Contract cleaners and small food and chemical plants wash closed tanks and bulk containers between loads. Sending a person inside is slow and dangerous. They need a self-turning high-pressure tank cleaning head: it is lowered in on the end of a lance, and its jets reach the whole inner wall.

One water hose is all that may enter the tank; there is no electricity or compressed air inside. Nothing that could spoil the next load, such as oil, may come out of the head. The wash water is often recirculated and carries grit, and users must be able to clear out the trapped dirt with common spanners. The head will touch the tank's floor when it is lowered, and its nozzles must not take that knock. It drains in either position, inlet up or inlet down.

A specialist maker sells it through dealers, who also repair it on the bench, so worn parts must be replaceable singly. It is a premium tool: life and repair come before purchase price.

| Target or limit | Value |
|---|---|
| Supply | Water with mild detergent, 30 l/min at 150 bar, up to 80 °C |
| Pressure test, every head | 225 bar, no leak or lasting strain |
| Connection | G1/2 male stud end (ISO 228), sealing on a narrow port face (ISO 1179-1) |
| Tank opening, with the head turning in it | 150 mm |
| Mass | 3.5 kg at most |
| Tank size | Up to 1.8 m across |
| Distance between neighbouring jet tracks, 0.9 m away | 70 mm at most |
| Time for one full pattern | 5 minutes at most |
| Largest grain that may reach the nozzles | 1 mm |
| Yearly volume | 300 |

The designer's answer:

## What the water brings and what it must turn

At 150 bar the jets leave at √(2 × 15 MPa / 1000 kg/m³) = 173 m/s. Two nozzles share 0.5 kg/s, so each pushes back with 0.25 × 173 = 43 N. Set opposite each other, they cancel but for 1.5 N, as both lean 1°. Two 1.4 mm bores pass the flow.

Seal drag is the real load. A 2 mm wide ring on a 14 mm shaft at 15 MPa is pressed on with 1.3 kN; at a friction of 0.1 that is about 1 N m. A head that turns about two axes needs a sealed joint on each.

## Two axes, one hub

The jets sweep every direction if a hub with the nozzles spins about a level axis while its carrier orbits about the upright one. The hub's crown rolls round a bevel pinion fixed to the body, so one drive turns both.

| Choice | Taken | Rejected, and why |
|---|---|---|
| Drive | Water turbine and gears | Jet reaction: 5.7 N m from two 43 N jets needs a 66 mm lever. With the nozzles that far from the upright axis, their tips alone would sweep 154 mm |
| Hubs | One, overhung | Two opposite: two more seals add about 2 N m, the head slows to about 7 rpm at worst and a pattern then takes about 7 minutes |
| Bevel teeth | 47 and 49, module 1 | 22 and 23, module 2: 44 track directions, 129 mm apart at 0.9 m |
| Reduction | Three stages of 6 : 1 | Two stages: 2 N m at a standstill, less than the drag |

With 47 and 49 teeth the pattern closes after 49 orbits. The two nozzles cross the tank's equator in 94 directions, 60 mm apart at 0.9 m.

Square ports would send the jets past the upright axis at 39.5 mm and leave a 79 mm spot straight above and below the head to the splash. So the hub's ports lean 1° towards this axis. They lean about their mouths, 18 mm out, which leaves a spot of 2 × (39.5 − 882 × tan 1°) = 48 mm, and 39.5 − 5.75 − 32.5 − 11 × tan 1° = 1.06 mm between nozzles and body.

The pin head reaches 59.75 mm from the upright axis. Its corner sweeps a 121 mm circle.

Cut into the hub, a worn crown would take the whole hub with it, and 316 would seize on the 316 pinion. The crown is therefore a ring of Nitronic 60, centred on the hub and held by four M3 screws. Tightened to 1 N m, they press with about 1.67 kN each. At a friction of 0.15 and a radius of 14.5 mm that holds 14.5 N m; a jammed hub brings 10 × 49 / 47 = 10.4 N m.

## Torque from 25 m/s of water

Four 2.5 mm holes in the diffuser have 19.6 mm² of area and give 25 m/s. They slant at 45 degrees and hit the wheel at 12 mm radius: 0.5 kg/s × 18 m/s × 0.012 m = 0.108 N m. I expect a standing wheel to take 70% of it, and three stages to pass 62%: 0.076 × 216 × 0.62 = 10 N m at the carrier.

The shaft has three seals and the hub two. As a rule one shaft seal holds the pressure: three loaded seals and 0.7 N m for bearings and bevel make 3.7 N m. If pressure gets between the shaft's seals, it is 5.7 N m. I estimate 6 N m at 12 rpm, and 13 to 19 rpm against these drags. There is no governor or brake; seal drag stops the head when the pump stops.

A blocked nozzle halves the flow and quarters the torque, to 2.5 N m, and the head stops. So the strainer matters. Its 0.7 mm square holes are half the nozzle bore, and 282 of them give 138 mm². It springs into a closed cage on the filter flange, so the dirt comes out with the cage when four M6 screws are undone.

## Three stages in one ring

Suns have 12 teeth, planets 24 and the common ring 60, at module 0.7. The first two stages have three planets 5 mm wide; the last has four, 9 mm wide. A profile shift of 0.4 prevents undercut on the suns. With slightly shortened tips it also brings the planets down to 17.5 mm, so that four pass each other where their centres are 17.8 mm apart.

Only water lubricates the gears, and stainless steel seizes on itself, so the planets are plastic between steel suns and ring. At a standstill each wide planet loads its pin with 10 / (4 × 0.0126) = 198 N, half of it at each mesh. With a form factor of about 0.3 the root stress is 99 / (9 × 0.7 × 0.3) = 52 MPa; at 6 N m it is 31 MPa.

## Holding 150 bar

Three body sections, 65 mm across, screw together with M56 × 1.5 threads, 52 mm pilots and radial O-rings. The most stressed plain wall is the ring gear's spigot between thread and O-ring, 44 mm inside and 51.95 outside: 91 MPa hoop stress at 150 bar and 137 at 225. Annealed 316 yields at about 205. At the O-ring's groove the wall is thinner, but pressure acts there from both sides.

The filter flange is pushed off by 707 mm² × 15 MPa = 10.6 kN, or 2.7 kN a screw. Tightening to 6 N m gives about 5 kN each, which also covers 4 kN at the test.

Pressure pushes the output shaft outward with 154 mm² × 15 MPa = 2.3 kN. A 51102 thrust ball bearing takes this, running in the water. Equal seals at both ends of the hub cancel its thrust.

A 2.5 mm drain runs right through the shaft, inside the bearing's housing race. Tightening the carrier twists the shaft there with 15 N m, or 29 MPa of shear. The hole's edge sees about four times as much, 115 MPa, against a yield of about 205.

Shaft and hub pin screw into the carrier with M12 × 1 studs. The neck, 10.7 mm with a 5.5 mm bore, has 66 mm². Tightened to 15 N m it carries about 6.3 kN, or 94 MPa. Double the torque would bring it close to yield, so a 6 mm pilot takes the bending, and threadlocker secures the joint.

## A guard that meets the floor first

The carrier runs on into a D-shaped guard whose rim lies 9.5 mm beyond the nozzles' sweep. Pocketing it 47 mm deep removes about 120 cm³, or 0.95 kg; solid, the head would miss its mass limit. Three 8 mm holes drain the pocket when the inlet is below.

## Bar stock for 300 heads

Patterns and dies don't pay at 300 a year, and bar has no casting pores to leak.

| Pieces | Material | Process, and what it asks |
|---|---|---|
| Inlet and bearing housings | 316 | Turned, notches milled, tumbled; the warning is laser-marked on the inlet housing |
| Ring gear | 316 | Turned, broached, notches milled; bores beside the teeth clear their roots |
| Filter flange, diffuser | 316 | Turned, milled and drilled; each slanted hole starts on a square spot face |
| Strainer | 316 sheet, 0.5 mm | Laser-cut, bent round |
| Turbine wheel, dividing flange, intermediate carriers, turbine washer | 316 | Turned; milled or drilled where needed |
| Suns, turbine gear | 316 | Turned, hobbed; free run-out beside the teeth |
| Planets | PPSU | Turned, hobbed |
| Bushes, carrier washers, thrust pad | PTFE, carbon-filled | Turned |
| Output shaft, hub pin, thrust pin | 316 | Turned, ground |
| Fixed pinion | 316 | Turned; bevel teeth with full round roots for a 1 mm end mill |
| Hub | 316 | Turned, drilled and tapped; the nozzle ports lean 1° |
| Crown ring | Nitronic 60 | Turned, drilled; teeth milled as on the pinion, tumbled |
| Carrier | 316 | Turned, pocketed, tumbled |

Bought: nozzles and plugs (1/8 NPT, 275 bar), thrust bearing, PTFE seal rings, FKM O-rings, dowels and screws. There are no cables; the only hose is the user's.

## Building and repairing it

1. Fit seals and bushes in the pinion, and screw it into the bearing housing.
2. Press the bearing's shaft race on alone, so that no force passes the balls. Fit the pins and remaining bearing parts, pass the shaft through the seals, and screw on the carrier.
3. Stand the head on its guard and screw on the ring gear. Drop in planets and stages, then dividing flange and turbine.
4. Put the diffuser in the inlet housing. Its 47 mm rim stops the body from closing if it is upside down. Screw on the housing, then the filter.
5. Screw the crown ring to the hub. Fit hub and pin, pressure-test with the hub's ports blanked off, then fit nozzles and plugs.

The gears come out from the inlet end with the hub left in place.

## Check against the brief

| Target | Verdict |
|---|---|
| 30 l/min at 150 bar, 80 °C | To be tested: torque, speed and hot planet wear are estimates |
| 225 bar test | To be tested on every head; 137 MPa worked out in the ring's spigot |
| G1/2 connection | Met: 14 mm of full thread, 28 mm sealing boss |
| 150 mm opening | Met: 121 mm swept |
| 3.5 kg | To be weighed: the budget was 2.8 kg, the pieces add up to about 3.1 |
| 1.8 m tank | Cleaning force at the wall to be tested |
| 70 mm tracks | Met: 60 mm at the tank's equator, and a 48 mm spot straight above and below the head. The nozzles' gap to the body, 1.06 mm, must be checked with worn bushes |
| 5 minutes | To be tested: 49 / 12 rpm = 4.1 minutes |
| 1 mm grain | Met with a clean strainer: 0.7 mm holes, 0.4 mm seam. Clogged, it can see up to 150 bar. That would load the cage's 1.25 mm end to about 650 MPa in bending, and the sheet over the cage's 6 mm holes to over 400, both far past yield: cage and strainer must be made stronger before release |
| Nothing to spoil the load | No oil or grease inside; the anti-seize paste on the body threads and flange screws, the threadlocker and the thread sealant must be food-grade, as must the PTFE, PPSU and FKM, whose wear leaves with the water |
| Draining | Open: drops stay in small blind holes, and small rests inside. With the inlet up, about 8 ml would stay round the thrust bearing; the shaft's drain empties this space into the water bore, but for about 1 ml in the ball track and 0.4 mm deep round the housing race. If the nozzles stop level, up to 2 ml stays in the hub and its pin. The buyer must say whether these rests may stay; if not, the hub needs a drain, and the head must be blown out after use |
| Nozzles clear of the floor | Met when lowered upright: 9.5 mm. With the nozzles 23 mm out past the guard's flat side, this serves up to a lean of about 22° |
| Dirt cleared with common spanners | Met: four M6 hexagon screws, which need anti-seize paste too, being 316 in 316 |
| Worn parts replaceable singly | Met for seals, bushes, bearing, planets and crown; the crown ring comes off the hub with four M3 screws |
| Price | Not costed |

Weak spots still open: the thrust bearing has no grease and is a wear part. The shaft's drain also draws water through it while the head runs: its two mouths have 9.8 mm² beside the 50 mm² of the four cross holes, so I expect at least a sixth of the flow, with grit of up to 0.7 mm, to pass the balls. The bearing's life in gritty water needs a test; if it is short, the drain must close while the head runs. At 150 bar, 2,124 mm² × 15 MPa = 32 kN pulls on each body joint, more than 80 N m of tightening holds, so the shoulders ease apart slightly and sealing rests on the radial O-rings. Every start loads the threads anew: their fatigue and loosening must be worked out before release, or the tightening raised. Crown and pinion run wet, so the wear of the crown ring and the 316 pinion needs a test. A jammed head loads hot PPSU teeth close to their strength, and in normal running they bend both ways. Strength and fatigue must be worked out with the maker's values at 80 °C; if either falls short, the planets need a wider face or a stronger plastic. One needs more than a warning: the crown lies open; tumbling breaks its edges, but fingers must stay away while it turns. It turns only while the jets run, and they injure worse than it does: a laser mark on the inlet housing and the manual say that the head runs only in a closed tank, and that the pump stops before the head is lifted out. A cover over the mesh isn't in the model yet: it must be added, or the buyer asked for a switch that stops the pump when the tank is opened.

design.py (build123d, millimetres) builds the pieces and their assembly, and ends with product, the parts list, where each made piece names the folder of its shop programs. Its other words: bodies: what moves as one, the first standing still; joins: how the copies of a body hold; joints: a tree, each at 0 in the pose drawn; flexible: thin and springy; couples: gears, screws, belts and cables; order: each copy with the way it comes from, and how far; show: about six seconds of the product at work; stands: false if it is held, hung or bolted down; mounted: what a wall, door or bench holds; yearly: how many are made in a year; spec: the ratings, loads, sizes and flows of such a product; drives: what moves each axis; tools: tool points with their payload. Part 1 of 2:

FILE: design.py
"""Water-driven orbital tank cleaning head, 30 l/min at 150 bar.

The wash water spins a turbine, three planetary stages slow it 216 times and turn the carrier,
and the hub's crown rolls round a fixed bevel pinion, so the nozzles spin as they orbit.
A turned piece is a half section of (diameter, z) corners; a third number chamfers that corner.
"""
import math

from build123d import *


# ---------------------------------------------------------------- general
EDGE = 0.5  # chamfer on edges and lead-ins
FINE_EDGE, SMALL_EDGE = 0.3, 0.2
SLIP = 0.05  # a pilot is this much under its bore
FLOAT = 0.1  # room at each running face
END_PLAY = 0.25  # room at the end of a stack of pieces
DOWEL_TIGHT = 0.03  # a dowel's hole is reamed this much under it, and is blind, so that the dowel stops on its floor
DRILL_POINT = 140

# ---------------------------------------------------------------- body
BODY_D = 65
INLET_H, BAND_H, UPPER_H = 43, 24.5, 40
NOTCHES, NOTCH_D, NOTCH_AT, NOTCH_END_R = 12, 20, 40.2, 2  # grip for a spanner
NOTCH_H, TOP_NOTCH_H = 8.5, 11  # the notches' edges are broken 0.2 by tumbling
INLET_TURN, RING_TURN, UPPER_TURN = 13, 16.5, 20  # where the threads come tight

# Body joints, M56 x 1.5 with a pilot and a radial O-ring, tightened to 80 N m on anti-seize paste
JOINT_D, JOINT_PITCH, JOINT_L = 56, 1.5, 11
RELIEF_W, RELIEF_UNDER, RELIEF_OVER = 2.5, 2.4, 0.6
PILOT_D, SPIGOT_L, SOCKET_L, JOINT_GLAND_AT = 52, 21, 21.5, 16
LEAD_L, LEAD_D = 1.5, 1.2  # the cone that an O-ring slides in on

# O-ring glands, 20% squeeze
CORD, GLAND_W, GLAND_DEEP = 2, 2.7, 1.6
THIN_CORD, THIN_GLAND_W, THIN_GLAND_DEEP = 1.5, 2.2, 1.2

# ---------------------------------------------------------------- inlet
FLANGE_SIDE, FLANGE_D, FLANGE_T = 42, 54, 6
BOLT_D, BOLT_L, BOLT_HEX, BOLT_HEAD, BOLT_PCD, BOLT_TURN = 6, 14, 10, 4, 43, 15
BOLT_CLEAR, BOLT_CORE, BOLT_TAPPED, BOLT_DRILLED = 6.6, 5, 9.5, 11.5  # tightened to 6 N m
PORT_D, PORT_PITCH, PORT_CORE, PORT_L = 20.955, 1.814, 19, 15  # ISO 228 G1/2 female: 14 of full thread and its run-out
PORT_ANGLE = 55  # ISO 228 has Whitworth flanks
PORT_BOSS_D, PORT_BOSS_H = 28, BOLT_HEAD  # ISO 1179-1 narrow face for a G1/2 stud end and its seal; a socket passes beside it to each screw
FILTER_BORE, FILTER_GLAND_AT, FILTER_SPIGOT = 30, 8, 12
CAGE_D, CAGE_FLOOR = 24, 1.25  # the cage's end is closed, so the dirt comes out with it
CAGE_RELIEF_D, CAGE_LAND = 21, 1  # the water runs round behind the strainer to the cage's holes
CAGE_HOLES, CAGE_HOLE_D, CAGE_HOLE_Z = 8, 6, 15.5
STRAINER_T, STRAINER_H, STRAINER_GAP = 0.5, 9, 0.7  # it goes in through the port, down to the cage's floor, and the gap closes to 0.4
STRAINER_D, STRAINER_FREE = 19.1, 8  # it is bent so many degrees less than it sits, and springs against the cage's lands
MESH, MESH_ROWS, MESH_COLUMNS, MESH_PITCH = 0.7, 6, 47, 1.2

# ---------------------------------------------------------------- turbine
CHAMBER_D = 44  # the diffuser's seat, and the ring gear's bore on both sides of its teeth
DIFFUSER_T, DIFFUSER_GLAND_AT, PLENUM_D, PLENUM_L = 6, 1, 36, 2
RIM_D, RIM_T, RIM_SEAT_D = 47, 1.2, 47.5  # a diffuser that is put in upside down stands on this rim, and the body won't close
JETS, JET_D, JET_AT, JET_BEHIND, JET_SLANT = 4, 2.5, 12, 3.5, 45  # 25 m/s at 30 l/min; a lower flow takes a diffuser with smaller holes
JET_SPOT_D, JET_SPOT_L = 4, 2.2  # a spot face square to each jet hole, on the upstream side, for the drill to start on
SPINDLE_D, SPINDLE_L, SPINDLE_SEAT, SPINDLE_ROOM_D, SPINDLE_ROOM_L = 4, 12, 5, 4.5, 1.2
WHEEL_D, WHEEL_H, VANES, VANE_T, VANE_ROOT_R = 30, 8, 12, 1.2, 2.7
TURBINE_BUSH_BORE, TURBINE_BUSH_D, TURBINE_BUSH_L, TURBINE_BUSH_FLANGE, TURBINE_BUSH_T = 4.2, 6, 5.3, 7.5, 1
GEAR_FLANGE_D, GEAR_FLANGE_T, GEAR_SEAT_L, GEAR_NECK_D = 18, 3.4, 2.5, 7
KIT_D, KIT_L, KIT_HEAD_D, KIT_HEAD, KIT_KEY, KIT_PCD = 2.5, 6, 4.5, 2.5, 2, 13  # M2.5 screws of the turbine
KIT_PITCH, KIT_CLEAR, KIT_SINK_D, KIT_SINK = 0.45, 2.9, 5, 2.7
DIVIDER_H, DIVIDER_T, DIVIDER_BORE, DIVIDER_EYE, DIVIDER_GLAND_AT = 17.5, 5, 41, 14, 13.8
DIVIDER_PORTS, DIVIDER_PORT_D, DIVIDER_PCD = 8, 5, 34
PAD_D, PAD_T, PAD_SHANK_D, PAD_SHANK_L = 6.5, 0.8, 4, 2.7  # the plastic pad in the turbine gear's nose, which takes the jets' thrust
PAD_VENT_D = 2  # through the turbine gear, so that the water's pressure stands behind the pad too

# The washers are pressed on, and their collar and skirts are over three times as long as the gears' end play
WASHER_T, WASHER_HOLD = 1, 3.5
WASHER_D, WASHER_EYE, WASHER_TIGHT = 28.5, 11.5, 0.05  # the turbine washer
CUP_D, CUP_BORE = 36, 14.5  # the carrier washers

# ---------------------------------------------------------------- planetary gears, 6 : 1 a stage
MODULE, PRESSURE_ANGLE, SHIFT, BACKLASH = 0.7, 20, 0.4, 0.06
SUN_TEETH, PLANET_TEETH, RING_TEETH = 12, 24, 60
FAST_PLANETS, NARROW_W = 3, 5  # the first and the second stage
SLOW_PLANETS, FACE_W = 4, 9  # the third stage
SUN_D, PLANET_D, RING_BORE = 10.3, 17.5, 40.6  # tip diameters
ORBIT_R = MODULE * (SUN_TEETH + PLANET_TEETH) / 2
STAGE_RATIO = 1 + RING_TEETH / SUN_TEETH
PIN_D, PIN_L, SHORT_PIN_L, PLANET_BORE = 4, 12, 8, 4.1
PIN_SEAT, SHORT_PIN_SEAT = 4.5, 3.7
DISC_D, DISC_T, DISC_BOSS_D, DISC_BOSS_H = 33, 4.5, 14, 0.7  # the intermediate carriers
SHAFT_DISC_D, SHAFT_DISC_T = 35, 5.5  # the last stage's carrier
SUN_SHANK_D, SUN_TIGHT, SUN_BORE = 6, 0.04, 3.2  # the shank is knurled; under load the planets centre a sun, clear of the thrust pin
THRUST_PIN_D, THRUST_PIN_SEAT, THRUST_PIN_TIGHT = 3, 5, 0.02  # it guides the suns into mesh, and the turbine's pad runs on its end
THRUST_PIN_OUT, TURBINE_LIFT = 0.4, 0.8  # how far it stands out of the first carrier, and the turbine's end float under full flow

# ---------------------------------------------------------------- both rotary joints
JOURNAL_SIZE, JOURNAL_PLAY, JOURNAL_BORE = 14, 0.03, 14.15  # 14 f7, with a gap of 0.09 behind each seal ring
JOURNAL_D = JOURNAL_SIZE - JOURNAL_PLAY
JOURNAL_PILOT = 6  # the journal goes this far into the carrier, and takes the bending off the thread's neck
SEAT_D, SEAT_ANGLE = 12.3, 60  # its cone opens the seal rings, and then seats in the carrier
STUD_D, STUD_PITCH, STUD_L = 12, 1, 9.5  # M12 x 1, tightened to 15 N m; the drive turns the shaft's thread tighter
STUD_RELIEF_D, STUD_RELIEF_W, STUD_RING, STUD_CORD = 10.7, 1.5, 10.5, 1  # the relief is the gland of an O-ring, 20% squeeze
STUD_CORE, STUD_TAPPED = 11, 11
WATER_D, CROSS_D = 5.5, 4  # the bore and the four cross holes of shaft and pin
SHAFT_DRAIN_D = 2.5  # right through the shaft, inside the thrust bearing's housing race: it empties the space round the bearing into the water bore
BUSH_BORE, BUSH_D, BUSH_L, BUSH_FLANGE, BUSH_T = 14.1, 16, 4, 20, 1
BUSH_TIGHT = 0.08  # a bush's bore closes by as much when it is pressed in, and its flange is shut in between two faces
BUSH_SEAT_L = BUSH_L + FINE_EDGE
SEAL_D, SEAL_W, SEAL_CORD = 16, 2, 1.8  # a PTFE ring and the O-ring behind it
SEAL_GROOVE_D, SEAL_GROOVE_W = 19, 2.2  # ISO 7425-2 housing for a 14 mm rod
BEARING_BORE, BEARING_D, BEARING_H, BEARING_CLEAR, BALL_D, BALLS = 15, 28, 9, 16, 4.762, 12  # ISO 104 51102
BEARING_SEAT_D, SHAFT_SEAT_L, SHAFT_SEAT_TIGHT = 28.5, 4, 0.01
COLLAR_D, COLLAR_L = 23, 6  # the output shaft under the bearing

# ---------------------------------------------------------------- bevel gears
BEVEL_MODULE, PINION_TEETH, CROWN_TEETH = 1, 47, 49  # the jets' pattern closes after 49 orbits
BEVEL_FACE, BEVEL_ADDENDUM, BEVEL_BACKLASH = 6, 0.8, 0.08  # the crown lies open to the hand: its edges are broken 0.2 by tumbling
BEVEL_ROOT_D = 1  # stub teeth with a full round root, for a 1 mm end mill
CONE_L = BEVEL_MODULE * math.hypot(PINION_TEETH, CROWN_TEETH) / 2
PINION_H, PINION_COLLAR_D = 6.5, 44
PINION_THREAD_D, PINION_PILOT_D, PINION_PILOT_L, PINION_GLAND_AT = 36, 38, 7, 2.3  # M36 x 1.5
PINION_SEALS, FIRST_SEAL_AT, SEAL_PITCH = 3, -8.8, 3.7
SUNK_FLANGE_D, SUNK_FLANGE_L = 20.5, 1.2  # the lower bush lies clear of the thrust bearing
SPANNER_D, SPANNER_L, SPANNER_PCD = 4, 4, 28  # holes for one pin spanner, here and in the output shaft

# ---------------------------------------------------------------- carrier and guard
GUARD_D, GUARD_H, GUARD_WALL, GUARD_FLAT, GUARD_GAP = 69, 65.5, 2, 22, 1
AXIS_OVER_BODY, WINDOW_D = 27.5, 52
WINDOW_FLOOR, PINION_ROOM_D, PINION_ROOM_H, BOSS_D = 17, 50, 9, 22
POCKET_L, POCKET_R, BLOCK_W, BLOCK_OVER = 47, 8.5, 24, 12
DRAINS, DRAIN_D, DRAIN_AT, DRAIN_STEP = 3, 8, 19, 60
RISER_PAST, GALLERY_SHORT = 3, 3  # the water holes that meet where the axes cross

# ---------------------------------------------------------------- hub
HUB_BACK, HUB_L, HUB_D, HUB_NOSE_D, HUB_TURN = 20.5, 33, 36, 25, 12
HUB_RIM_D, HUB_RIM_END, HUB_DISH_END, HUB_BARREL_END = 46, 5, 6.5, 26  # from the hub's back
HUB_SEAL_AT, GALLERY_D, GALLERY_W = 5.5, 18, 9
RECESS_D = 21.5  # the crown ring's bore: it sits on the hub's pilot, down to the dish's end, and takes in the carrier's pad
CROWN_SCREW_D, CROWN_SCREW_L, CROWN_HEAD_D, CROWN_HEAD, CROWN_KEY, CROWN_PCD = 3, 8, 5.5, 3, 2.5, 29  # M3 screws of the crown ring, tightened to 1 N m
CROWN_CLEAR, CROWN_SINK_D, CROWN_SINK, CROWN_CORE, CROWN_TAPPED, CROWN_DRILLED = 3.4, 6, 3.2, 2.5, 5.5, 7.5
JET_PORTS, JET_PORT_AT, JET_LEAN = 4, 19, 1  # the ports lean so many degrees towards the upright axis, about their mouths
# ASME B1.20.1 1/8-27 NPT, taper 1 : 16 in port and fitting. A fitting seals and stops on the taper, 7 mm in: hand-tight and three turns.
NPT_PIPE_D, NPT_PITCH, NPT_TAPER, NPT_HEIGHT, NPT_SINK_D = 10.29, 0.941, 16, 0.753, 11.5
NPT_GAUGE_D, NPT_L, NPT_BORED = 10.24, 8.5, 10.5  # the port's major diameter at its mouth, and the depths of its thread and its tapered core
NPT_END_D = NPT_GAUGE_D - NPT_L / NPT_TAPER  # the threads are cut on the taper; in port and fitting they are drawn plain at this, their small end
NOZZLE_SEAT, NOZZLE_SHANK, NOZZLE_HEX, NOZZLE_HEX_H, NOZZLE_H, NOZZLE_NOSE_D = 20.5, 9.5, 12, 5.5, 8.5, 11.5
NOZZLE_BORE, ORIFICE_D, NOZZLE_CUP_D, NOZZLE_CUP = 5, 1.4, 4, 1  # two jets pass 30 l/min at 150 bar
PLUG_H = 4
HEAD_D, HEAD_H, HEAD_EDGE, HEAD_FLATS, HEAD_FLAT_H, HEAD_TURN = 22, 5, 1, 17, 2.5, -62
KEY_HEX, KEY_L, KEY_DRILLED = 4, 3, 4.5
WAIST_D, WAIST_L, WAIST_RAMP = 13, 7, 1.8  # keeps the seals off the cross holes

# ---------------------------------------------------------------- heights in the product
Z_FLANGE = BOLT_HEAD
Z_INLET = Z_FLANGE + FLANGE_T
Z_BAND = Z_INLET + INLET_H
Z_UPPER = Z_BAND + BAND_H
Z_TOP = Z_UPPER + UPPER_H
Z_GUARD = Z_TOP + GUARD_GAP
Z_AXIS = Z_TOP + AXIS_OVER_BODY
Z_DIVIDER = Z_BAND - SOCKET_L + END_PLAY
Z_DIFFUSER = Z_DIVIDER - DIFFUSER_T  # the flow presses the diffuser on the dividing flange, and that on the ring gear's step
Z_WHEEL = Z_DIVIDER + TURBINE_BUSH_T
Z_GEAR = Z_WHEEL + WHEEL_H - GEAR_SEAT_L
Z_TEETH = Z_DIVIDER + DIVIDER_H
STAGE_H = NARROW_W + DISC_T + WASHER_T + 2 * FLOAT
Z_FIRST, Z_SECOND, Z_THIRD = (Z_TEETH + WASHER_T + FLOAT + k * STAGE_H for k in range(3))
Z_DISCS = [z + NARROW_W + FLOAT for z in (Z_FIRST, Z_SECOND)]
Z_THRUST = Z_DISCS[0] - THRUST_PIN_OUT
Z_PAD = Z_THRUST - TURBINE_LIFT - PAD_T
Z_SHAFT = Z_THIRD + FACE_W + 2 * END_PLAY
Z_BEARING = Z_SHAFT + SHAFT_DISC_T + COLLAR_L + BEARING_H
Z_BOSS = Z_TOP + PINION_H + BUSH_T + END_PLAY
HEAD_AT = HUB_BACK + HUB_L + BUSH_T + END_PLAY  # the underside of the hub pin's head, from the body's axis


# ================================================================ sketch helpers
def chamfered(corners):
    """The corners of a half section as plain (diameter, z) points, with their chamfers cut."""
    points = []
    for k, (d, z, *size) in enumerate(corners):
        if not size:
            points.append((d, z))
            continue
        for other in (corners[k - 1], corners[(k + 1) % len(corners)]):
            part = size[0] / math.hypot((other[0] - d) / 2, other[1] - z)
            points.append((d + (other[0] - d) * part, z + (other[1] - z) * part))
    return points


def half_section(corners):
    return Face(Wire.make_polygon([(d / 2, 0, z) for d, z in chamfered(corners)]))


def groove_section(groove):
    """A groove is (floor diameter, mouth diameter, from z, to z)."""
    floor, mouth, low, high = groove
    mouth += math.copysign(FINE_EDGE, mouth - floor)
    return half_section([(floor, low), (mouth, low), (mouth, high), (floor, high)])


def point_length(d):
    return d / 2 / math.tan(math.radians(DRILL_POINT / 2))


def drilled_section(d, mouth, end):
    """A drilled hole from z = mouth to z = end, with the drill's point beyond."""
    return half_section([(0, mouth), (d, mouth), (d, end), (0, end + math.copysign(point_length(d), end - mouth))])


def pin_seat(d, depth):
    """A flat-floored hole with a lead-in, from z = 0 upward."""
    with BuildPart() as seat:
        revolve(half_section([(0, 0), (d + 2 * FINE_EDGE, 0), (d, FINE_EDGE), (d, depth), (0, depth)]), Axis.Z)
    return seat.part


def polar(radius, degrees):
    return radius * math.cos(math.radians(degrees)), radius * math.sin(math.radians(degrees))


def involute(angle):
    return math.tan(angle) - angle


def gear_flank(teeth, shift, thinner, inner, outer):
    """One flank from radius inner to outer: (radius, degrees from the tooth's middle)."""
    alpha, pitch = math.radians(PRESSURE_ANGLE), MODULE * teeth / 2
    base = pitch * math.cos(alpha)
    half = (MODULE * (math.pi / 2 + 2 * shift * math.tan(alpha)) - thinner) / (2 * pitch) + involute(alpha)
    start = max(inner, base)
    radii = [start + (outer - start) * (k / 4) ** 1.5 for k in range(5)]
    return [(r, math.degrees(half - involute(math.acos(base / r)))) for r in radii]


def gear_face(teeth, shift, thinner, inner, outer, z):
    """An involute spur gear with a tooth on +X."""
    flank, step, edges = gear_flank(teeth, shift, thinner, inner, outer), 360 / teeth, []
    at = lambda r, degrees: Vector(*polar(r, degrees), z)
    foot, tip = flank[0][1], flank[-1][1]
    for middle in (k * step for k in range(teeth)):
        for side in (-1, 1):
            edges.append(Edge.make_spline([at(r, middle + side * a) for r, a in flank]))
            if flank[0][0] > inner:
                edges.append(Edge.make_line(at(inner, middle + side * foot), at(flank[0][0], middle + side * foot)))
        edges.append(Edge.make_three_point_arc(at(outer, middle - tip), at(outer, middle), at(outer, middle + tip)))
        edges.append(Edge.make_three_point_arc(at(inner, middle + foot), at(inner, middle + step / 2), at(inner, middle + step - foot)))
    return Face(Wire.combine(edges)[0])


def root_radius(teeth, shift):
    return MODULE * (teeth / 2 + shift - 1.25)


def cone_point(gear, along, up):
    """(radius, z) on a bevel gear (teeth, its mate's teeth, z of the apex): along the pitch cone from the apex, and up from it."""
    teeth, mates, apex = gear
    cone = math.atan2(teeth, mates)
    return along * math.sin(cone) + up * math.cos(cone), apex - along * math.cos(cone) + up * math.sin(cone)


def bevel_blank(gear, rim_d):
    """The corners of the toothed rim, from the back cone over the tips to the toe."""
    teeth, mates, apex = gear
    cone, toe = math.atan2(teeth, mates), CONE_L - BEVEL_FACE
    heel_r = cone_point(gear, CONE_L, 0)[0]
    corners = [cone_point(gear, CONE_L, (rim_d / 2 - heel_r) / math.cos(cone)), cone_point(gear, CONE_L, BEVEL_ADDENDUM), cone_point(gear, toe, BEVEL_ADDENDUM * toe / CONE_L)]
    return [(2 * r, z) for r, z in corners]


def bevel_toe(gear, z):
    """The corner where the toe cone runs into the face at z."""
    r, pitch_z = cone_point(gear, CONE_L - BEVEL_FACE, 0)
    return 2 * (r - (pitch_z - z) * gear[1] / gear[0]), z


def bevel_flank(gear, along, count):
    """One flank of a tooth gap on the back cone, from its root to over the tip: (across, up, lean of the flank)."""
    alpha, size, pitch = math.radians(PRESSURE_ANGLE), along / CONE_L, along * gear[0] / gear[1]
    base = pitch * math.cos(alpha)
    half = (math.pi * BEVEL_MODULE * size / 2 + BEVEL_BACKLASH) / (2 * pitch) - involute(alpha)

    def point(radius):
        pressure = math.acos(base / radius)
        angle = half + involute(pressure)
        return radius * math.sin(angle), radius * math.cos(angle) - pitch, pressure + angle

    low, high = base, pitch
    for _ in range(30):  # the flank ends where the root's oval touches both sides
        across, _, lean = point((low + high) / 2)
        low, high = (low, (low + high) / 2) if across > root_oval(gear, lean)[0] else ((low + high) / 2, high)
    return [point(low + (pitch + 1.2 * BEVEL_ADDENDUM * size - low) * k / (count - 1)) for k in range(count)]


def root_oval(gear, lean):
    """The root is a flat circle seen along the cone: (across, down) from its middle to where it leans so."""
    wide, deep = BEVEL_ROOT_D / 2, BEVEL_ROOT_D / 2 * math.cos(math.atan2(gear[0], gear[1]))
    reach = math.hypot(wide * math.cos(lean), deep * math.sin(lean))
    return wide ** 2 * math.cos(lean) / reach, deep ** 2 * math.sin(lean) / reach


def bevel_gap_face(gear, along):
    def at(across, up):
        r, z = cone_point(gear, along, up)
        return Vector(r, across, z)

    flank = bevel_flank(gear, along, 3)
    left, right = [at(a, u) for a, u, _ in flank], [at(-a, u) for a, u, _ in flank]
    _, foot, lean = flank[0]
    centre = foot + root_oval(gear, lean)[1]
    oval = [root_oval(gear, math.radians(degrees)) for degrees in (130, 110, 90, 70, 50)]
    root = Edge.make_spline([right[0], *[at(across, centre - down) for across, down in oval], left[0]])
    return Face(Wire([Edge.make_three_point_arc(*left), Edge.make_line(left[2], right[2]), Edge.make_three_point_arc(*right[::-1]), root]))


def bevel_gap(gear):
    """One tooth gap, on +X."""
    with BuildPart() as gap:
        loft([bevel_gap_face(gear, CONE_L + EDGE), bevel_gap_face(gear, CONE_L - BEVEL_FACE - FINE_EDGE)], ruled=True)
    return gap.part


def notch(z, length):
    """One spanner notch on +X, from the end face at z; a negative length runs downward."""
    with BuildPart() as scallop:
        with BuildSketch(Plane.XY.offset(z)):
            with Locations((NOTCH_AT, 0)):
                Circle(NOTCH_D / 2)
        extrude(amount=length)
        fillet(scallop.edges().group_by(Axis.Z)[-1 if length > 0 else 0], NOTCH_END_R)
    return scallop.part


def radial_plane(degrees, radius, z, lean=0):
    """A plane that faces outward from the axis, and leans so many degrees towards +Z."""
    out, up = polar(1, lean)
    return Plane(origin=(*polar(radius, degrees), z), x_dir=(*polar(-up, degrees), out), z_dir=(*polar(out, degrees), up))


# ================================================================ body
def socket_corners(mouth, way):
    """The female half of a body joint, from its mouth to its floor."""
    throat = JOINT_L + RELIEF_W
    corners = [(JOINT_D, 0, EDGE), (JOINT_D, throat), (PILOT_D + LEAD_D, throat), (PILOT_D, throat + LEAD_L), (PILOT_D, SOCKET_L)]
    return [(d, mouth + way * s, *size) for d, s, *size in corners]


def spigot_corners(shoulder, way):
    """The male half of a body joint, from its shoulder to the lead-in of its bore."""
    corners = [(BODY_D, 0, EDGE), (JOINT_D, 0), (JOINT_D, JOINT_L, 1), (PILOT_D - SLIP, JOINT_L), (PILOT_D - SLIP, SPIGOT_L, EDGE),
               (CHAMBER_D + LEAD_D, SPIGOT_L), (CHAMBER_D, SPIGOT_L - LEAD_L)]
    return [(d, shoulder + way * s, *size) for d, s, *size in corners]


INLET_FLOOR, RIM_SEAT, DIFFUSER_ROOM = INLET_H - SOCKET_L, Z_DIVIDER - RIM_T - END_PLAY - Z_INLET, Z_DIFFUSER - 2 * END_PLAY - Z_INLET
INLET_SECTION = [(FILTER_BORE + LEAD_D, 0), (BODY_D, 0, EDGE), (BODY_D, INLET_H, EDGE), *socket_corners(INLET_H, -1), (RIM_SEAT_D, INLET_FLOOR, FINE_EDGE), (RIM_SEAT_D, RIM_SEAT),
                 (CHAMBER_D + LEAD_D, RIM_SEAT), (CHAMBER_D, RIM_SEAT - RIM_T), (CHAMBER_D, DIFFUSER_ROOM), (PLENUM_D, DIFFUSER_ROOM, FINE_EDGE),
                 (PLENUM_D, DIFFUSER_ROOM - PLENUM_L), (FILTER_BORE, DIFFUSER_ROOM - PLENUM_L, EDGE), (FILTER_BORE, LEAD_L)]
INLET_RELIEF = (JOINT_D + RELIEF_OVER, JOINT_D, INLET_H - JOINT_L - RELIEF_W, INLET_H - JOINT_L)
BOLT_PLACES = [polar(BOLT_PCD / 2, BOLT_TURN + 90 * k) for k in range(4)]


def make_inlet_housing():
    with BuildPart() as housing:
        revolve(half_section(INLET_SECTION), Axis.Z)
        revolve(groove_section(INLET_RELIEF), Axis.Z, mode=Mode.SUBTRACT)
        with PolarLocations(0, NOTCHES):
            add(notch(0, NOTCH_H), mode=Mode.SUBTRACT)
        with BuildPart(mode=Mode.PRIVATE) as tapped:
            revolve(drilled_section(BOLT_CORE, 0, BOLT_DRILLED), Axis.Z)
            revolve(half_section([(0, 0), (BOLT_D + 2 * FINE_EDGE, 0), (BOLT_D, FINE_EDGE), (BOLT_D, BOLT_TAPPED), (0, BOLT_TAPPED)]), Axis.Z)
        with Locations(*BOLT_PLACES):
            add(tapped.part, mode=Mode.SUBTRACT)
    return housing.part


TEETH_FROM, TEETH_TO = Z_TEETH - Z_BAND, Z_SHAFT + 1 - Z_BAND
RING_ROOT_R = MODULE * (RING_TEETH / 2 - SHIFT + 1.25)
RING_SECTION = [*spigot_corners(0, -1)[::-1], *spigot_corners(BAND_H, 1),
                (CHAMBER_D, TEETH_TO), (RING_BORE, TEETH_TO, FINE_EDGE), (RING_BORE, TEETH_FROM, FINE_EDGE), (CHAMBER_D, TEETH_FROM)]
RING_RELIEFS = [(JOINT_D - RELIEF_UNDER, JOINT_D, z, z + RELIEF_W) for z in (-RELIEF_W, BAND_H)]
RING_GLANDS = [(PILOT_D - 2 * GLAND_DEEP, PILOT_D, z, z + GLAND_W) for z in (-JOINT_GLAND_AT - GLAND_W, BAND_H + JOINT_GLAND_AT)]


def make_ring_gear():
    with BuildPart() as ring:
        revolve(half_section(RING_SECTION), Axis.Z)
        for groove in RING_RELIEFS + RING_GLANDS:
            revolve(groove_section(groove), Axis.Z, mode=Mode.SUBTRACT)
        with PolarLocations(0, NOTCHES):
            add([notch(0, NOTCH_H), notch(BAND_H, -NOTCH_H)], mode=Mode.SUBTRACT)
        extrude(gear_face(RING_TEETH, -SHIFT, -BACKLASH, RING_BORE / 2 - FINE_EDGE, RING_ROOT_R, TEETH_FROM), TEETH_TO - TEETH_FROM, dir=(0, 0, 1), mode=Mode.SUBTRACT)
    return ring.part


UPPER_THREAD_TO = UPPER_H - PINION_PILOT_L - EDGE
UPPER_SECTION = [(BODY_D, 0, EDGE), (BODY_D, UPPER_H, 2 * EDGE), (PINION_PILOT_D + LEAD_D, UPPER_H), (PINION_PILOT_D, UPPER_H - LEAD_L),
                 (PINION_PILOT_D, UPPER_THREAD_TO), (PINION_THREAD_D, UPPER_THREAD_TO, FINE_EDGE), (PINION_THREAD_D, SOCKET_L, FINE_EDGE), *socket_corners(0, 1)[::-1]]
UPPER_RELIEF = (JOINT_D + RELIEF_OVER, JOINT_D, JOINT_L, JOINT_L + RELIEF_W)


def make_bearing_housing():
    with BuildPart() as housing:
        revolve(half_section(UPPER_SECTION), Axis.Z)
        revolve(groove_section(UPPER_RELIEF), Axis.Z, mode=Mode.SUBTRACT)
        with PolarLocations(0, NOTCHES):
            add(notch(UPPER_H, -TOP_NOTCH_H), mode=Mode.SUBTRACT)
    return housing.part


# ================================================================ filter
FILTER_H, PORT_END = Z_INLET + DIFFUSER_ROOM - Z_FLANGE, PORT_L - PORT_BOSS_H
CAGE_END = FILTER_H - CAGE_FLOOR
FILTER_SECTION = [(PORT_D, -PORT_BOSS_H, SMALL_EDGE), (PORT_BOSS_D, -PORT_BOSS_H, SMALL_EDGE), (PORT_BOSS_D, 0), (FLANGE_D, 0, EDGE), (FLANGE_D, FLANGE_T, FINE_EDGE),
                  (FILTER_BORE - SLIP, FLANGE_T), (FILTER_BORE - SLIP, FILTER_SPIGOT, EDGE), (CAGE_D, FILTER_SPIGOT), (CAGE_D, FILTER_H, FINE_EDGE),
                  (0, FILTER_H), (0, CAGE_END), (PORT_CORE, CAGE_END), (PORT_CORE, PORT_END), (PORT_D, PORT_END)]
CAGE_RELIEF = (CAGE_RELIEF_D, PORT_CORE, PORT_END + CAGE_LAND, CAGE_END - CAGE_LAND)
FILTER_GLAND = (FILTER_BORE - 2 * GLAND_DEEP, FILTER_BORE, FILTER_GLAND_AT, FILTER_GLAND_AT + GLAND_W)
FLANGE_BOLTS = [polar(BOLT_PCD / 2, 45 + 90 * k) for k in range(4)]


def make_filter_flange():
    with BuildPart() as flange:
        revolve(half_section(FILTER_SECTION), Axis.Z)
        for groove in (FILTER_GLAND, CAGE_RELIEF):
            revolve(groove_section(groove), Axis.Z, mode=Mode.SUBTRACT)
        with BuildSketch():
            Rectangle(FLANGE_SIDE, FLANGE_SIDE)
            with Locations(*FLANGE_BOLTS):
                Circle(BOLT_CLEAR / 2, mode=Mode.SUBTRACT)
        extrude(amount=FILTER_H, both=True, mode=Mode.INTERSECT)
        with BuildSketch(*[radial_plane(360 * k / CAGE_HOLES, CAGE_D / 2, CAGE_HOLE_Z) for k in range(CAGE_HOLES)]):
            Circle(CAGE_HOLE_D / 2)
        extrude(amount=-CAGE_D / 6, mode=Mode.SUBTRACT)
    return flange.part


STRAINER_WRAP = 360 - math.degrees(2 * STRAINER_GAP / STRAINER_D)


def make_strainer():
    with BuildPart() as strainer:
        bore = STRAINER_D - 2 * STRAINER_T
        revolve(half_section([(bore, 0), (STRAINER_D, 0), (STRAINER_D, STRAINER_H), (bore, STRAINER_H)]), Axis.Z, STRAINER_WRAP)
        step = STRAINER_WRAP / (MESH_COLUMNS + 1)
        with Locations(*[(0, 0, STRAINER_H / 2 + MESH_PITCH * (k - (MESH_ROWS - 1) / 2)) for k in range(MESH_ROWS)]):
            with PolarLocations(STRAINER_D / 2, MESH_COLUMNS, step, MESH_COLUMNS * step):
                Box(4 * STRAINER_T, MESH, MESH, mode=Mode.SUBTRACT)
    return strainer.part


# ================================================================ turbine
SPINDLE_HOLE = SPINDLE_D - DOWEL_TIGHT
DIFFUSER_SECTION = [(0, 0), (CHAMBER_D - SLIP, 0, FINE_EDGE), (CHAMBER_D - SLIP, DIFFUSER_T - RIM_T), (RIM_D, DIFFUSER_T - RIM_T), (RIM_D, DIFFUSER_T, FINE_EDGE),
                    (SPINDLE_HOLE, DIFFUSER_T, FINE_EDGE), (SPINDLE_HOLE, DIFFUSER_T - SPINDLE_SEAT), (0, DIFFUSER_T - SPINDLE_SEAT)]
DIFFUSER_GLAND = (CHAMBER_D - 2 * THIN_GLAND_DEEP, CHAMBER_D, DIFFUSER_GLAND_AT, DIFFUSER_GLAND_AT + THIN_GLAND_W)
JET_L = DIFFUSER_T / math.cos(math.radians(JET_SLANT))


def jet_plane(k):
    """Square to a jet hole, where its axis enters the diffuser's underside. The jets run anticlockwise, seen from above."""
    slant, turn = math.radians(JET_SLANT), 360 * k / JETS
    way = Vector(0, math.sin(slant), math.cos(slant))
    entry = Vector(JET_AT, -JET_BEHIND, DIFFUSER_T) - way * JET_L
    return Plane(origin=entry.rotate(Axis.Z, turn), z_dir=way.rotate(Axis.Z, turn))


def make_diffuser():
    with BuildPart() as diffuser:
        revolve(half_section(DIFFUSER_SECTION), Axis.Z)
        revolve(groove_section(DIFFUSER_GLAND), Axis.Z, mode=Mode.SUBTRACT)
        for plane in map(jet_plane, range(JETS)):
            with BuildSketch(plane):
                Circle(JET_SPOT_D / 2)
            extrude(amount=JET_SPOT_L, both=True, mode=Mode.SUBTRACT)
            with BuildSketch(plane):
                Circle(JET_D / 2)
            extrude(amount=JET_L + JET_D, mode=Mode.SUBTRACT)
    return diffuser.part


WHEEL_SECTION = [(TURBINE_BUSH_D, 0, FINE_EDGE), (WHEEL_D, 0), (WHEEL_D, WHEEL_H), (GEAR_FLANGE_D, WHEEL_H, FINE_EDGE),
                 (GEAR_FLANGE_D, WHEEL_H - GEAR_SEAT_L), (TURBINE_BUSH_D, WHEEL_H - GEAR_SEAT_L)]
KIT_PLACES = [polar(KIT_PCD / 2, 90 * k) for k in range(4)]
# Each bucket is a V between two vanes of even thickness, with a round root.
BUCKET_APEX = VANE_T / 2 / math.sin(math.pi / VANES)
BUCKET_CENTRE = BUCKET_APEX + VANE_ROOT_R / math.sin(math.pi / VANES)


def make_turbine_wheel():
    with BuildPart() as wheel:
        revolve(half_section(WHEEL_SECTION), Axis.Z)
        with BuildSketch(mode=Mode.PRIVATE) as bucket:
            reach, spread = polar(WHEEL_D / 2, 180 / VANES)
            Polygon((BUCKET_APEX, 0), (BUCKET_APEX + reach, -spread), (BUCKET_APEX + reach, spread), align=None)
            fillet(bucket.vertices().sort_by(Axis.X)[0], VANE_ROOT_R)
        with BuildSketch():
            with PolarLocations(0, VANES, 180 / VANES):
                add(bucket.sketch)
        extrude(amount=WHEEL_H, mode=Mode.SUBTRACT)
        with Locations(*[Location((x, y, 0), (180, 0, 0)) for x, y in KIT_PLACES]):
            CounterBoreHole(KIT_CLEAR / 2, KIT_SINK_D / 2, KIT_SINK)
    return wheel.part


GEAR_TEETH_FROM = Z_FIRST - Z_GEAR
GEAR_H, PAD_SEAT = Z_PAD - Z_GEAR, PAD_SHANK_L + FINE_EDGE
GEAR_SECTION = [(0, 0), (GEAR_FLANGE_D - SLIP, 0, FINE_EDGE), (GEAR_FLANGE_D - SLIP, GEAR_FLANGE_T, FINE_EDGE), (GEAR_NECK_D, GEAR_FLANGE_T),
                (GEAR_NECK_D, GEAR_TEETH_FROM), (SUN_D, GEAR_TEETH_FROM), (SUN_D, GEAR_H, FINE_EDGE),
                (PAD_SHANK_D, GEAR_H, FINE_EDGE), (PAD_SHANK_D, GEAR_H - PAD_SEAT), (0, GEAR_H - PAD_SEAT - point_length(PAD_SHANK_D))]


def sun_gaps(z):
    """What the hob takes from a sun's blank."""
    return Face(Wire.make_circle(SUN_D, Plane.XY.offset(z)), [gear_face(SUN_TEETH, SHIFT, BACKLASH, root_radius(SUN_TEETH, SHIFT), SUN_D / 2 + SLIP, z).outer_wire()])


def make_turbine_gear():
    with BuildPart() as gear:
        revolve(half_section(GEAR_SECTION), Axis.Z)
        extrude(sun_gaps(GEAR_TEETH_FROM), NARROW_W, dir=(0, 0, 1), mode=Mode.SUBTRACT)
        revolve(drilled_section(SPINDLE_ROOM_D, 0, SPINDLE_ROOM_L), Axis.Z, mode=Mode.SUBTRACT)
        Hole(PAD_VENT_D / 2)
        with Locations(*KIT_PLACES):
            Hole(KIT_D / 2, GEAR_FLANGE_T)
    return gear.part


PAD_SECTION = [(0, -PAD_SHANK_L), (PAD_SHANK_D + BUSH_TIGHT, -PAD_SHANK_L, FINE_EDGE), (PAD_SHANK_D + BUSH_TIGHT, 0), (PAD_D, 0), (PAD_D, PAD_T), (0, PAD_T)]


def make_thrust_pad():
    with BuildPart() as pad:
        revolve(half_section(PAD_SECTION), Axis.Z)
    return pad.part


def bush_section(bore, d, length, flange_d, flange_t):
    return [(bore, -flange_t, FINE_EDGE), (flange_d, -flange_t), (flange_d, 0), (d + BUSH_TIGHT, 0), (d + BUSH_TIGHT, length, FINE_EDGE), (bore, length)]


TURBINE_BUSH_SECTION = bush_section(TURBINE_BUSH_BORE, TURBINE_BUSH_D, TURBINE_BUSH_L, TURBINE_BUSH_FLANGE, TURBINE_BUSH_T)


def make_turbine_bush():
    with BuildPart() as bush:
        revolve(half_section(TURBINE_BUSH_SECTION), Axis.Z)
    return bush.part


DIVIDER_SECTION = [(DIVIDER_BORE, 0, FINE_EDGE), (CHAMBER_D - SLIP, 0), (CHAMBER_D - SLIP, DIVIDER_H, EDGE), (DIVIDER_EYE, DIVIDER_H, EDGE),
                   (DIVIDER_EYE, DIVIDER_H - DIVIDER_T, EDGE), (DIVIDER_BORE, DIVIDER_H - DIVIDER_T)]
DIVIDER_GLAND = (CHAMBER_D - 2 * THIN_GLAND_DEEP, CHAMBER_D, DIVIDER_GLAND_AT, DIVIDER_GLAND_AT + THIN_GLAND_W)
DIVIDER_PLACES = [polar(DIVIDER_PCD / 2, 360 * k / DIVIDER_PORTS) for k in range(DIVIDER_PORTS)]


def make_dividing_flange():
    with BuildPart() as flange:
        revolve(half_section(DIVIDER_SECTION), Axis.Z)
        revolve(groove_section(DIVIDER_GLAND), Axis.Z, mode=Mode.SUBTRACT)
        with Locations(*DIVIDER_PLACES):
            Hole(DIVIDER_PORT_D / 2)
    return flange.part


WASHER_SECTION = [(WASHER_EYE, -WASHER_HOLD, SMALL_EDGE), (DIVIDER_EYE + WASHER_TIGHT, -WASHER_HOLD, FINE_EDGE), (DIVIDER_EYE + WASHER_TIGHT, 0),
                  (WASHER_D, 0), (WASHER_D, WASHER_T, FINE_EDGE), (WASHER_EYE, WASHER_T, FINE_EDGE)]


def make_turbine_washer():
    with BuildPart() as washer:
        revolve(half_section(WASHER_SECTION), Axis.Z)
    return washer.part


# ================================================================ planetary stages
CUP_SECTION = [(DISC_D - BUSH_TIGHT, -WASHER_HOLD, FINE_EDGE), (CUP_D, -WASHER_HOLD), (CUP_D, WASHER_T), (CUP_BORE, WASHER_T), (CUP_BORE, 0), (DISC_D - BUSH_TIGHT, 0)]


def make_carrier_washer():
    with BuildPart() as washer:
        revolve(half_section(CUP_SECTION), Axis.Z)
    return washer.part


PIN_HOLE = PIN_D - DOWEL_TIGHT
FAST_PLACES = [polar(ORBIT_R, 360 * k / FAST_PLANETS) for k in range(FAST_PLANETS)]
SLOW_PLACES = [polar(ORBIT_R, 360 * k / SLOW_PLANETS) for k in range(SLOW_PLANETS)]


def planet_section(width):
    return [(PLANET_BORE, 0, FINE_EDGE), (PLANET_D, 0, FINE_EDGE), (PLANET_D, width, FINE_EDGE), (PLANET_BORE, width, FINE_EDGE)]


def make_planet(width=FACE_W):
    with BuildPart() as planet:
        revolve(half_section(planet_section(width)), Axis.Z)
        extrude(gear_face(PLANET_TEETH, -SHIFT, BACKLASH, root_radius(PLANET_TEETH, -SHIFT), PLANET_D / 2 + SLIP, 0), width, dir=(0, 0, 1), mode=Mode.INTERSECT)
    return planet.part


def make_narrow_planet():
    return make_planet(NARROW_W)


DISC_H = DISC_T + DISC_BOSS_H
DISC_SECTION = [(SUN_SHANK_D, 0), (DISC_D, 0, FINE_EDGE), (DISC_D, DISC_T, EDGE), (DISC_BOSS_D, DISC_T), (DISC_BOSS_D, DISC_H), (SUN_SHANK_D, DISC_H, EDGE)]


def make_intermediate_carrier():
    with BuildPart() as disc:
        revolve(half_section(DISC_SECTION), Axis.Z)
        with Locations(*FAST_PLACES):
            add(pin_seat(PIN_HOLE, SHORT_PIN_SEAT), mode=Mode.SUBTRACT)
    return disc.part


SUN_SHANK_L = DISC_H - FINE_EDGE


def sun_section(width):
    return [(SUN_BORE, -SUN_SHANK_L), (SUN_SHANK_D + SUN_TIGHT, -SUN_SHANK_L, FINE_EDGE), (SUN_SHANK_D + SUN_TIGHT, 0), (SUN_D, 0), (SUN_D, width, FINE_EDGE), (SUN_BORE, width, FINE_EDGE)]


def make_sun(width=FACE_W):
    with BuildPart() as sun:
        revolve(half_section(sun_section(width)), Axis.Z)
        extrude(sun_gaps(0), width, dir=(0, 0, 1), mode=Mode.SUBTRACT)
    return sun.part


def make_narrow_sun():
    return make_sun(NARROW_W)


# ================================================================ axis 1
def seat_length(d):
    """How far the seat's cone runs, from a diameter down to its small end."""
    return (d - SEAT_D) / 2 / math.tan(math.radians(SEAT_ANGLE / 2))


def stud_corners(shoulder):
    """The end of a journal, its cone and its M12 x 1 stud."""
    return [(JOURNAL_D, shoulder - seat_length(JOURNAL_D)), (SEAT_D, shoulder), (STUD_D, shoulder), (STUD_D, shoulder + STUD_L, 0.7), (WATER_D, shoulder + STUD_L)]


def stud_relief(shoulder):
    return STUD_RELIEF_D, STUD_D, shoulder, shoulder + STUD_RELIEF_W


SHAFT_COLLAR = SHAFT_DISC_T + COLLAR_L
SHAFT_SHOULDER = Z_BOSS + JOURNAL_PILOT - Z_SHAFT
SHAFT_CROSS_Z = SHAFT_DISC_T + EDGE + CROSS_D / 2
SHAFT_BORE_END = SHAFT_CROSS_Z - EDGE
SHAFT_SEAT_D, THRUST_PIN_HOLE = BEARING_BORE + SHAFT_SEAT_TIGHT, THRUST_PIN_D - THRUST_PIN_TIGHT
SHAFT_SECTION = [(THRUST_PIN_HOLE, 0, FINE_EDGE), (SHAFT_DISC_D, 0, FINE_EDGE), (SHAFT_DISC_D, SHAFT_DISC_T, FINE_EDGE), (COLLAR_D, SHAFT_DISC_T), (COLLAR_D, SHAFT_COLLAR, FINE_EDGE),
                 (SHAFT_SEAT_D, SHAFT_COLLAR), (SHAFT_SEAT_D, SHAFT_COLLAR + SHAFT_SEAT_L), (JOURNAL_D, SHAFT_COLLAR + SHAFT_SEAT_L + 1), *stud_corners(SHAFT_SHOULDER),
                 (WATER_D, SHAFT_BORE_END), (0, SHAFT_BORE_END - point_length(WATER_D)), (0, THRUST_PIN_SEAT), (THRUST_PIN_HOLE, THRUST_PIN_SEAT)]
SHAFT_SPANNER_PLACES = [polar(SPANNER_PCD / 2, 45 + 180 * k) for k in range(2)]
SHAFT_CROSS_PLANES = [radial_plane(45 + 90 * k, COLLAR_D / 2, SHAFT_CROSS_Z) for k in range(2)]
SHAFT_DRAIN_PLANE = radial_plane(0, JOURNAL_SIZE / 2, Z_BEARING - Z_SHAFT - SHAFT_DRAIN_D / 2)


def make_output_shaft():
    with BuildPart() as shaft:
        revolve(half_section(SHAFT_SECTION), Axis.Z)
        revolve(groove_section(stud_relief(SHAFT_SHOULDER)), Axis.Z, mode=Mode.SUBTRACT)
        with Locations(*SLOW_PLACES):
            add(pin_seat(PIN_HOLE, PIN_SEAT), mode=Mode.SUBTRACT)
        with Locations(*SHAFT_SPANNER_PLACES):
            add(pin_seat(SPANNER_D, SHAFT_DISC_T), mode=Mode.SUBTRACT)
        for plane in SHAFT_CROSS_PLANES:
            with Locations(plane):
                Hole(CROSS_D / 2, COLLAR_D + 1)
        with Locations(SHAFT_DRAIN_PLANE):
            Hole(SHAFT_DRAIN_D / 2, JOURNAL_SIZE + 1)
    return shaft.part


THRUST_PIN_L = Z_SHAFT + THRUST_PIN_SEAT - Z_THRUST
THRUST_PIN_SECTION = [(0, 0), (THRUST_PIN_D, 0, SMALL_EDGE), (THRUST_PIN_D, THRUST_PIN_L, EDGE), (0, THRUST_PIN_L)]


def make_thrust_pin():
    with BuildPart() as pin:
        revolve(half_section(THRUST_PIN_SECTION), Axis.Z)
    return pin.part


PINION = (PINION_TEETH, CROWN_TEETH, AXIS_OVER_BODY)
PINION_END, BEARING_SEAT = SOCKET_L - UPPER_H, Z_BEARING - Z_TOP
LOWER_BUSH = BEARING_SEAT + SUNK_FLANGE_L
PINION_SECTION = [(BEARING_SEAT_D, PINION_END, FINE_EDGE), (PINION_THREAD_D, PINION_END, 1), (PINION_THREAD_D, -PINION_PILOT_L), (PINION_PILOT_D - SLIP, -PINION_PILOT_L, EDGE),
                  (PINION_PILOT_D - SLIP, 0), (PINION_COLLAR_D, 0, FINE_EDGE), *bevel_blank(PINION, PINION_COLLAR_D), bevel_toe(PINION, PINION_H),
                  (BUSH_D, PINION_H, EDGE), (BUSH_D, PINION_H - BUSH_SEAT_L), (JOURNAL_BORE, PINION_H - BUSH_SEAT_L),
                  (JOURNAL_BORE, LOWER_BUSH + BUSH_SEAT_L), (BUSH_D, LOWER_BUSH + BUSH_SEAT_L), (BUSH_D, LOWER_BUSH, EDGE), (SUNK_FLANGE_D, LOWER_BUSH),
                  (SUNK_FLANGE_D, BEARING_SEAT), (BEARING_SEAT_D, BEARING_SEAT)]
PINION_RELIEF = (PINION_THREAD_D - RELIEF_UNDER, PINION_THREAD_D, -PINION_PILOT_L - RELIEF_W, -PINION_PILOT_L)
PINION_GLAND = (PINION_PILOT_D - 2 * GLAND_DEEP, PINION_PILOT_D, -PINION_GLAND_AT - GLAND_W, -PINION_GLAND_AT)
PINION_SEAL_GROOVES = [(SEAL_GROOVE_D, JOURNAL_BORE, z, z + SEAL_GROOVE_W) for z in (FIRST_SEAL_AT + k * SEAL_PITCH for k in range(PINION_SEALS))]
SPANNER_PLACES = [(side * SPANNER_PCD / 2, 0) for side in (-1, 1)]


def make_fixed_pinion():
    with BuildPart() as pinion:
        revolve(half_section(PINION_SECTION), Axis.Z)
        for groove in (PINION_RELIEF, PINION_GLAND, *PINION_SEAL_GROOVES):
            revolve(groove_section(groove), Axis.Z, mode=Mode.SUBTRACT)
        with BuildPart(mode=Mode.PRIVATE) as hole:
            revolve(drilled_section(SPANNER_D, PINION_H, PINION_H - SPANNER_L), Axis.Z)
        with Locations(*SPANNER_PLACES):
            add(hole.part, mode=Mode.SUBTRACT)
        with PolarLocations(0, PINION_TEETH):
            add(bevel_gap(PINION), mode=Mode.SUBTRACT)
    return pinion.part


BUSH_SECTION = bush_section(BUSH_BORE, BUSH_D, BUSH_L, BUSH_FLANGE, BUSH_T)


def make_flanged_bush():
    with BuildPart() as bush:
        revolve(half_section(BUSH_SECTION), Axis.Z)
    return bush.part


SEAT_FROM, STUD_GLAND_END = JOURNAL_PILOT - seat_length(JOURNAL_SIZE), JOURNAL_PILOT + STUD_RELIEF_W
STUD_SEAT = [(JOURNAL_SIZE + 2 * FINE_EDGE, 0), (JOURNAL_SIZE, FINE_EDGE), (JOURNAL_SIZE, SEAT_FROM), (SEAT_D, JOURNAL_PILOT), (SEAT_D, STUD_GLAND_END), (STUD_D, STUD_GLAND_END)]


def stud_hole_corners(drilled):
    """Water hole, M12 x 1 thread, O-ring bore, cone and pilot for a stud, from the drill's point to the mouth at z = 0."""
    tapped = JOURNAL_PILOT + STUD_TAPPED
    return [(0, drilled + point_length(STUD_CORE)), (STUD_CORE, drilled), (STUD_CORE, tapped), (STUD_D, tapped), *STUD_SEAT[::-1]]


CARRIER_AXIS, CARRIER_BOSS = Z_AXIS - Z_GUARD, Z_BOSS - Z_GUARD
CARRIER_FLOOR, BLOCK_TOP = GUARD_H - POCKET_L, CARRIER_AXIS + BLOCK_OVER
CARRIER_SECTION = [*[(d, CARRIER_BOSS + z, *size) for d, z, *size in stud_hole_corners(CARRIER_AXIS + RISER_PAST - CARRIER_BOSS)], (BOSS_D, CARRIER_BOSS), (BOSS_D, PINION_ROOM_H), (PINION_ROOM_D, PINION_ROOM_H), (PINION_ROOM_D, 0),
                   (GUARD_D, 0, EDGE), (GUARD_D, GUARD_H, FINE_EDGE), (0, GUARD_H)]
DRAIN_PLACES = [polar(DRAIN_AT, 90 + DRAIN_STEP * (k - (DRAINS - 1) / 2)) for k in range(DRAINS)]

def pocket_face(z, round_block):
    """The inside of the guard, above the water block or round it."""
    with BuildSketch() as pocket:
        Circle(GUARD_D / 2 - GUARD_WALL)
        with Locations((0, GUARD_WALL - GUARD_FLAT)):
            Rectangle(GUARD_D, GUARD_D, align=(Align.CENTER, Align.MAX), mode=Mode.SUBTRACT)
        if round_block:
            with Locations((0, -GUARD_FLAT)):
                SlotCenterToCenter(2 * GUARD_FLAT, BLOCK_W, rotation=90, mode=Mode.SUBTRACT)
        fillet(pocket.vertices().group_by(Axis.Y)[0], POCKET_R)
    return Pos(0, 0, z) * pocket.face()


def make_carrier():
    with BuildPart() as carrier:
        revolve(half_section(CARRIER_SECTION), Axis.Z)
        split(bisect_by=Plane.XZ.offset(GUARD_FLAT), keep=Keep.BOTTOM)
        with BuildSketch(Plane.XZ.offset(GUARD_FLAT)):
            with Locations((0, CARRIER_AXIS)):
                Circle(WINDOW_D / 2)
                Circle(BUSH_FLANGE / 2, mode=Mode.SUBTRACT)
        extrude(amount=WINDOW_FLOOR - GUARD_FLAT, mode=Mode.SUBTRACT)
        mouth = Plane(origin=(0, -GUARD_FLAT, CARRIER_AXIS), x_dir=(1, 0, 0), z_dir=(0, 1, 0))
        revolve(mouth * half_section([*stud_hole_corners(GUARD_FLAT - GALLERY_SHORT), (0, 0)]), Axis(mouth.origin, mouth.z_dir), mode=Mode.SUBTRACT)
        with Locations(*DRAIN_PLACES):
            Hole(DRAIN_D / 2, CARRIER_FLOOR + 1)
        extrude(pocket_face(GUARD_H, False), GUARD_H - BLOCK_TOP, dir=(0, 0, -1), mode=Mode.SUBTRACT)
        extrude(pocket_face(BLOCK_TOP, True), BLOCK_TOP - CARRIER_FLOOR, dir=(0, 0, -1), mode=Mode.SUBTRACT)
    return carrier.part


# ================================================================ axis 2
CROWN = (CROWN_TEETH, PINION_TEETH, HUB_BACK)
RECESS = HUB_BACK - GUARD_FLAT - FLOAT - BUSH_T
CROWN_SECTION = [(RECESS_D, -HUB_DISH_END, FINE_EDGE), (HUB_D, -HUB_DISH_END), (HUB_RIM_D, -HUB_RIM_END), *bevel_blank(CROWN, HUB_RIM_D), bevel_toe(CROWN, 0), (RECESS_D, 0, FINE_EDGE)]
CROWN_SCREWS = [polar(CROWN_PCD / 2, 45 + 90 * k) for k in range(4)]  # between the ports
HUB_SECTION = [(BUSH_D, -HUB_L, EDGE), (HUB_NOSE_D, -HUB_L), (HUB_D, -HUB_BARREL_END), (HUB_D, -HUB_DISH_END), (RECESS_D - SLIP, -HUB_DISH_END),
               (RECESS_D - SLIP, RECESS, FINE_EDGE), (BUSH_D, RECESS, EDGE), (BUSH_D, RECESS - BUSH_SEAT_L), (JOURNAL_BORE, RECESS - BUSH_SEAT_L),
               (JOURNAL_BORE, BUSH_SEAT_L - HUB_L), (BUSH_D, BUSH_SEAT_L - HUB_L)]
HUB_SEAL_GROOVES = [(SEAL_GROOVE_D, JOURNAL_BORE, z, z + SEAL_GROOVE_W) for z in (RECESS - HUB_SEAL_AT - SEAL_GROOVE_W, HUB_SEAL_AT - HUB_L)]
HUB_GALLERY = (GALLERY_D, JOURNAL_BORE, -JET_PORT_AT - GALLERY_W / 2, -JET_PORT_AT + GALLERY_W / 2)
JET_PORT_PLANES = [radial_plane(360 * k / JET_PORTS, HUB_D / 2, -JET_PORT_AT, JET_LEAN) for k in range(JET_PORTS)]


def make_hub():
    with BuildPart() as hub:
        revolve(half_section(HUB_SECTION), Axis.Z)
        for groove in (HUB_GALLERY, *HUB_SEAL_GROOVES):
            revolve(groove_section(groove), Axis.Z, mode=Mode.SUBTRACT)
        with Locations(*JET_PORT_PLANES):
            CounterSinkHole(NPT_END_D / 2, NPT_SINK_D / 2, NPT_L, 90)
            Hole(NPT_END_D / 2 - NPT_HEIGHT - SLIP / 2, HUB_D / 3)
        with BuildPart(mode=Mode.PRIVATE) as tapped:
            revolve(drilled_section(CROWN_CORE, 0, -CROWN_DRILLED), Axis.Z)
            revolve(half_section([(0, 0), (CROWN_SCREW_D, 0), (CROWN_SCREW_D, -CROWN_TAPPED), (0, -CROWN_TAPPED)]), Axis.Z)
        with Locations(*[(x, y, -HUB_DISH_END) for x, y in CROWN_SCREWS]):
            add(tapped.part, mode=Mode.SUBTRACT)
    return hub.part


def make_crown_ring():
    with BuildPart() as crown:
        revolve(half_section(CROWN_SECTION), Axis.Z)
        with Locations(*CROWN_SCREWS):
            CounterBoreHole(CROWN_CLEAR / 2, CROWN_SINK_D / 2, CROWN_SINK)
        with PolarLocations(0, CROWN_TEETH):
            add(bevel_gap(CROWN), mode=Mode.SUBTRACT)
    return crown.part
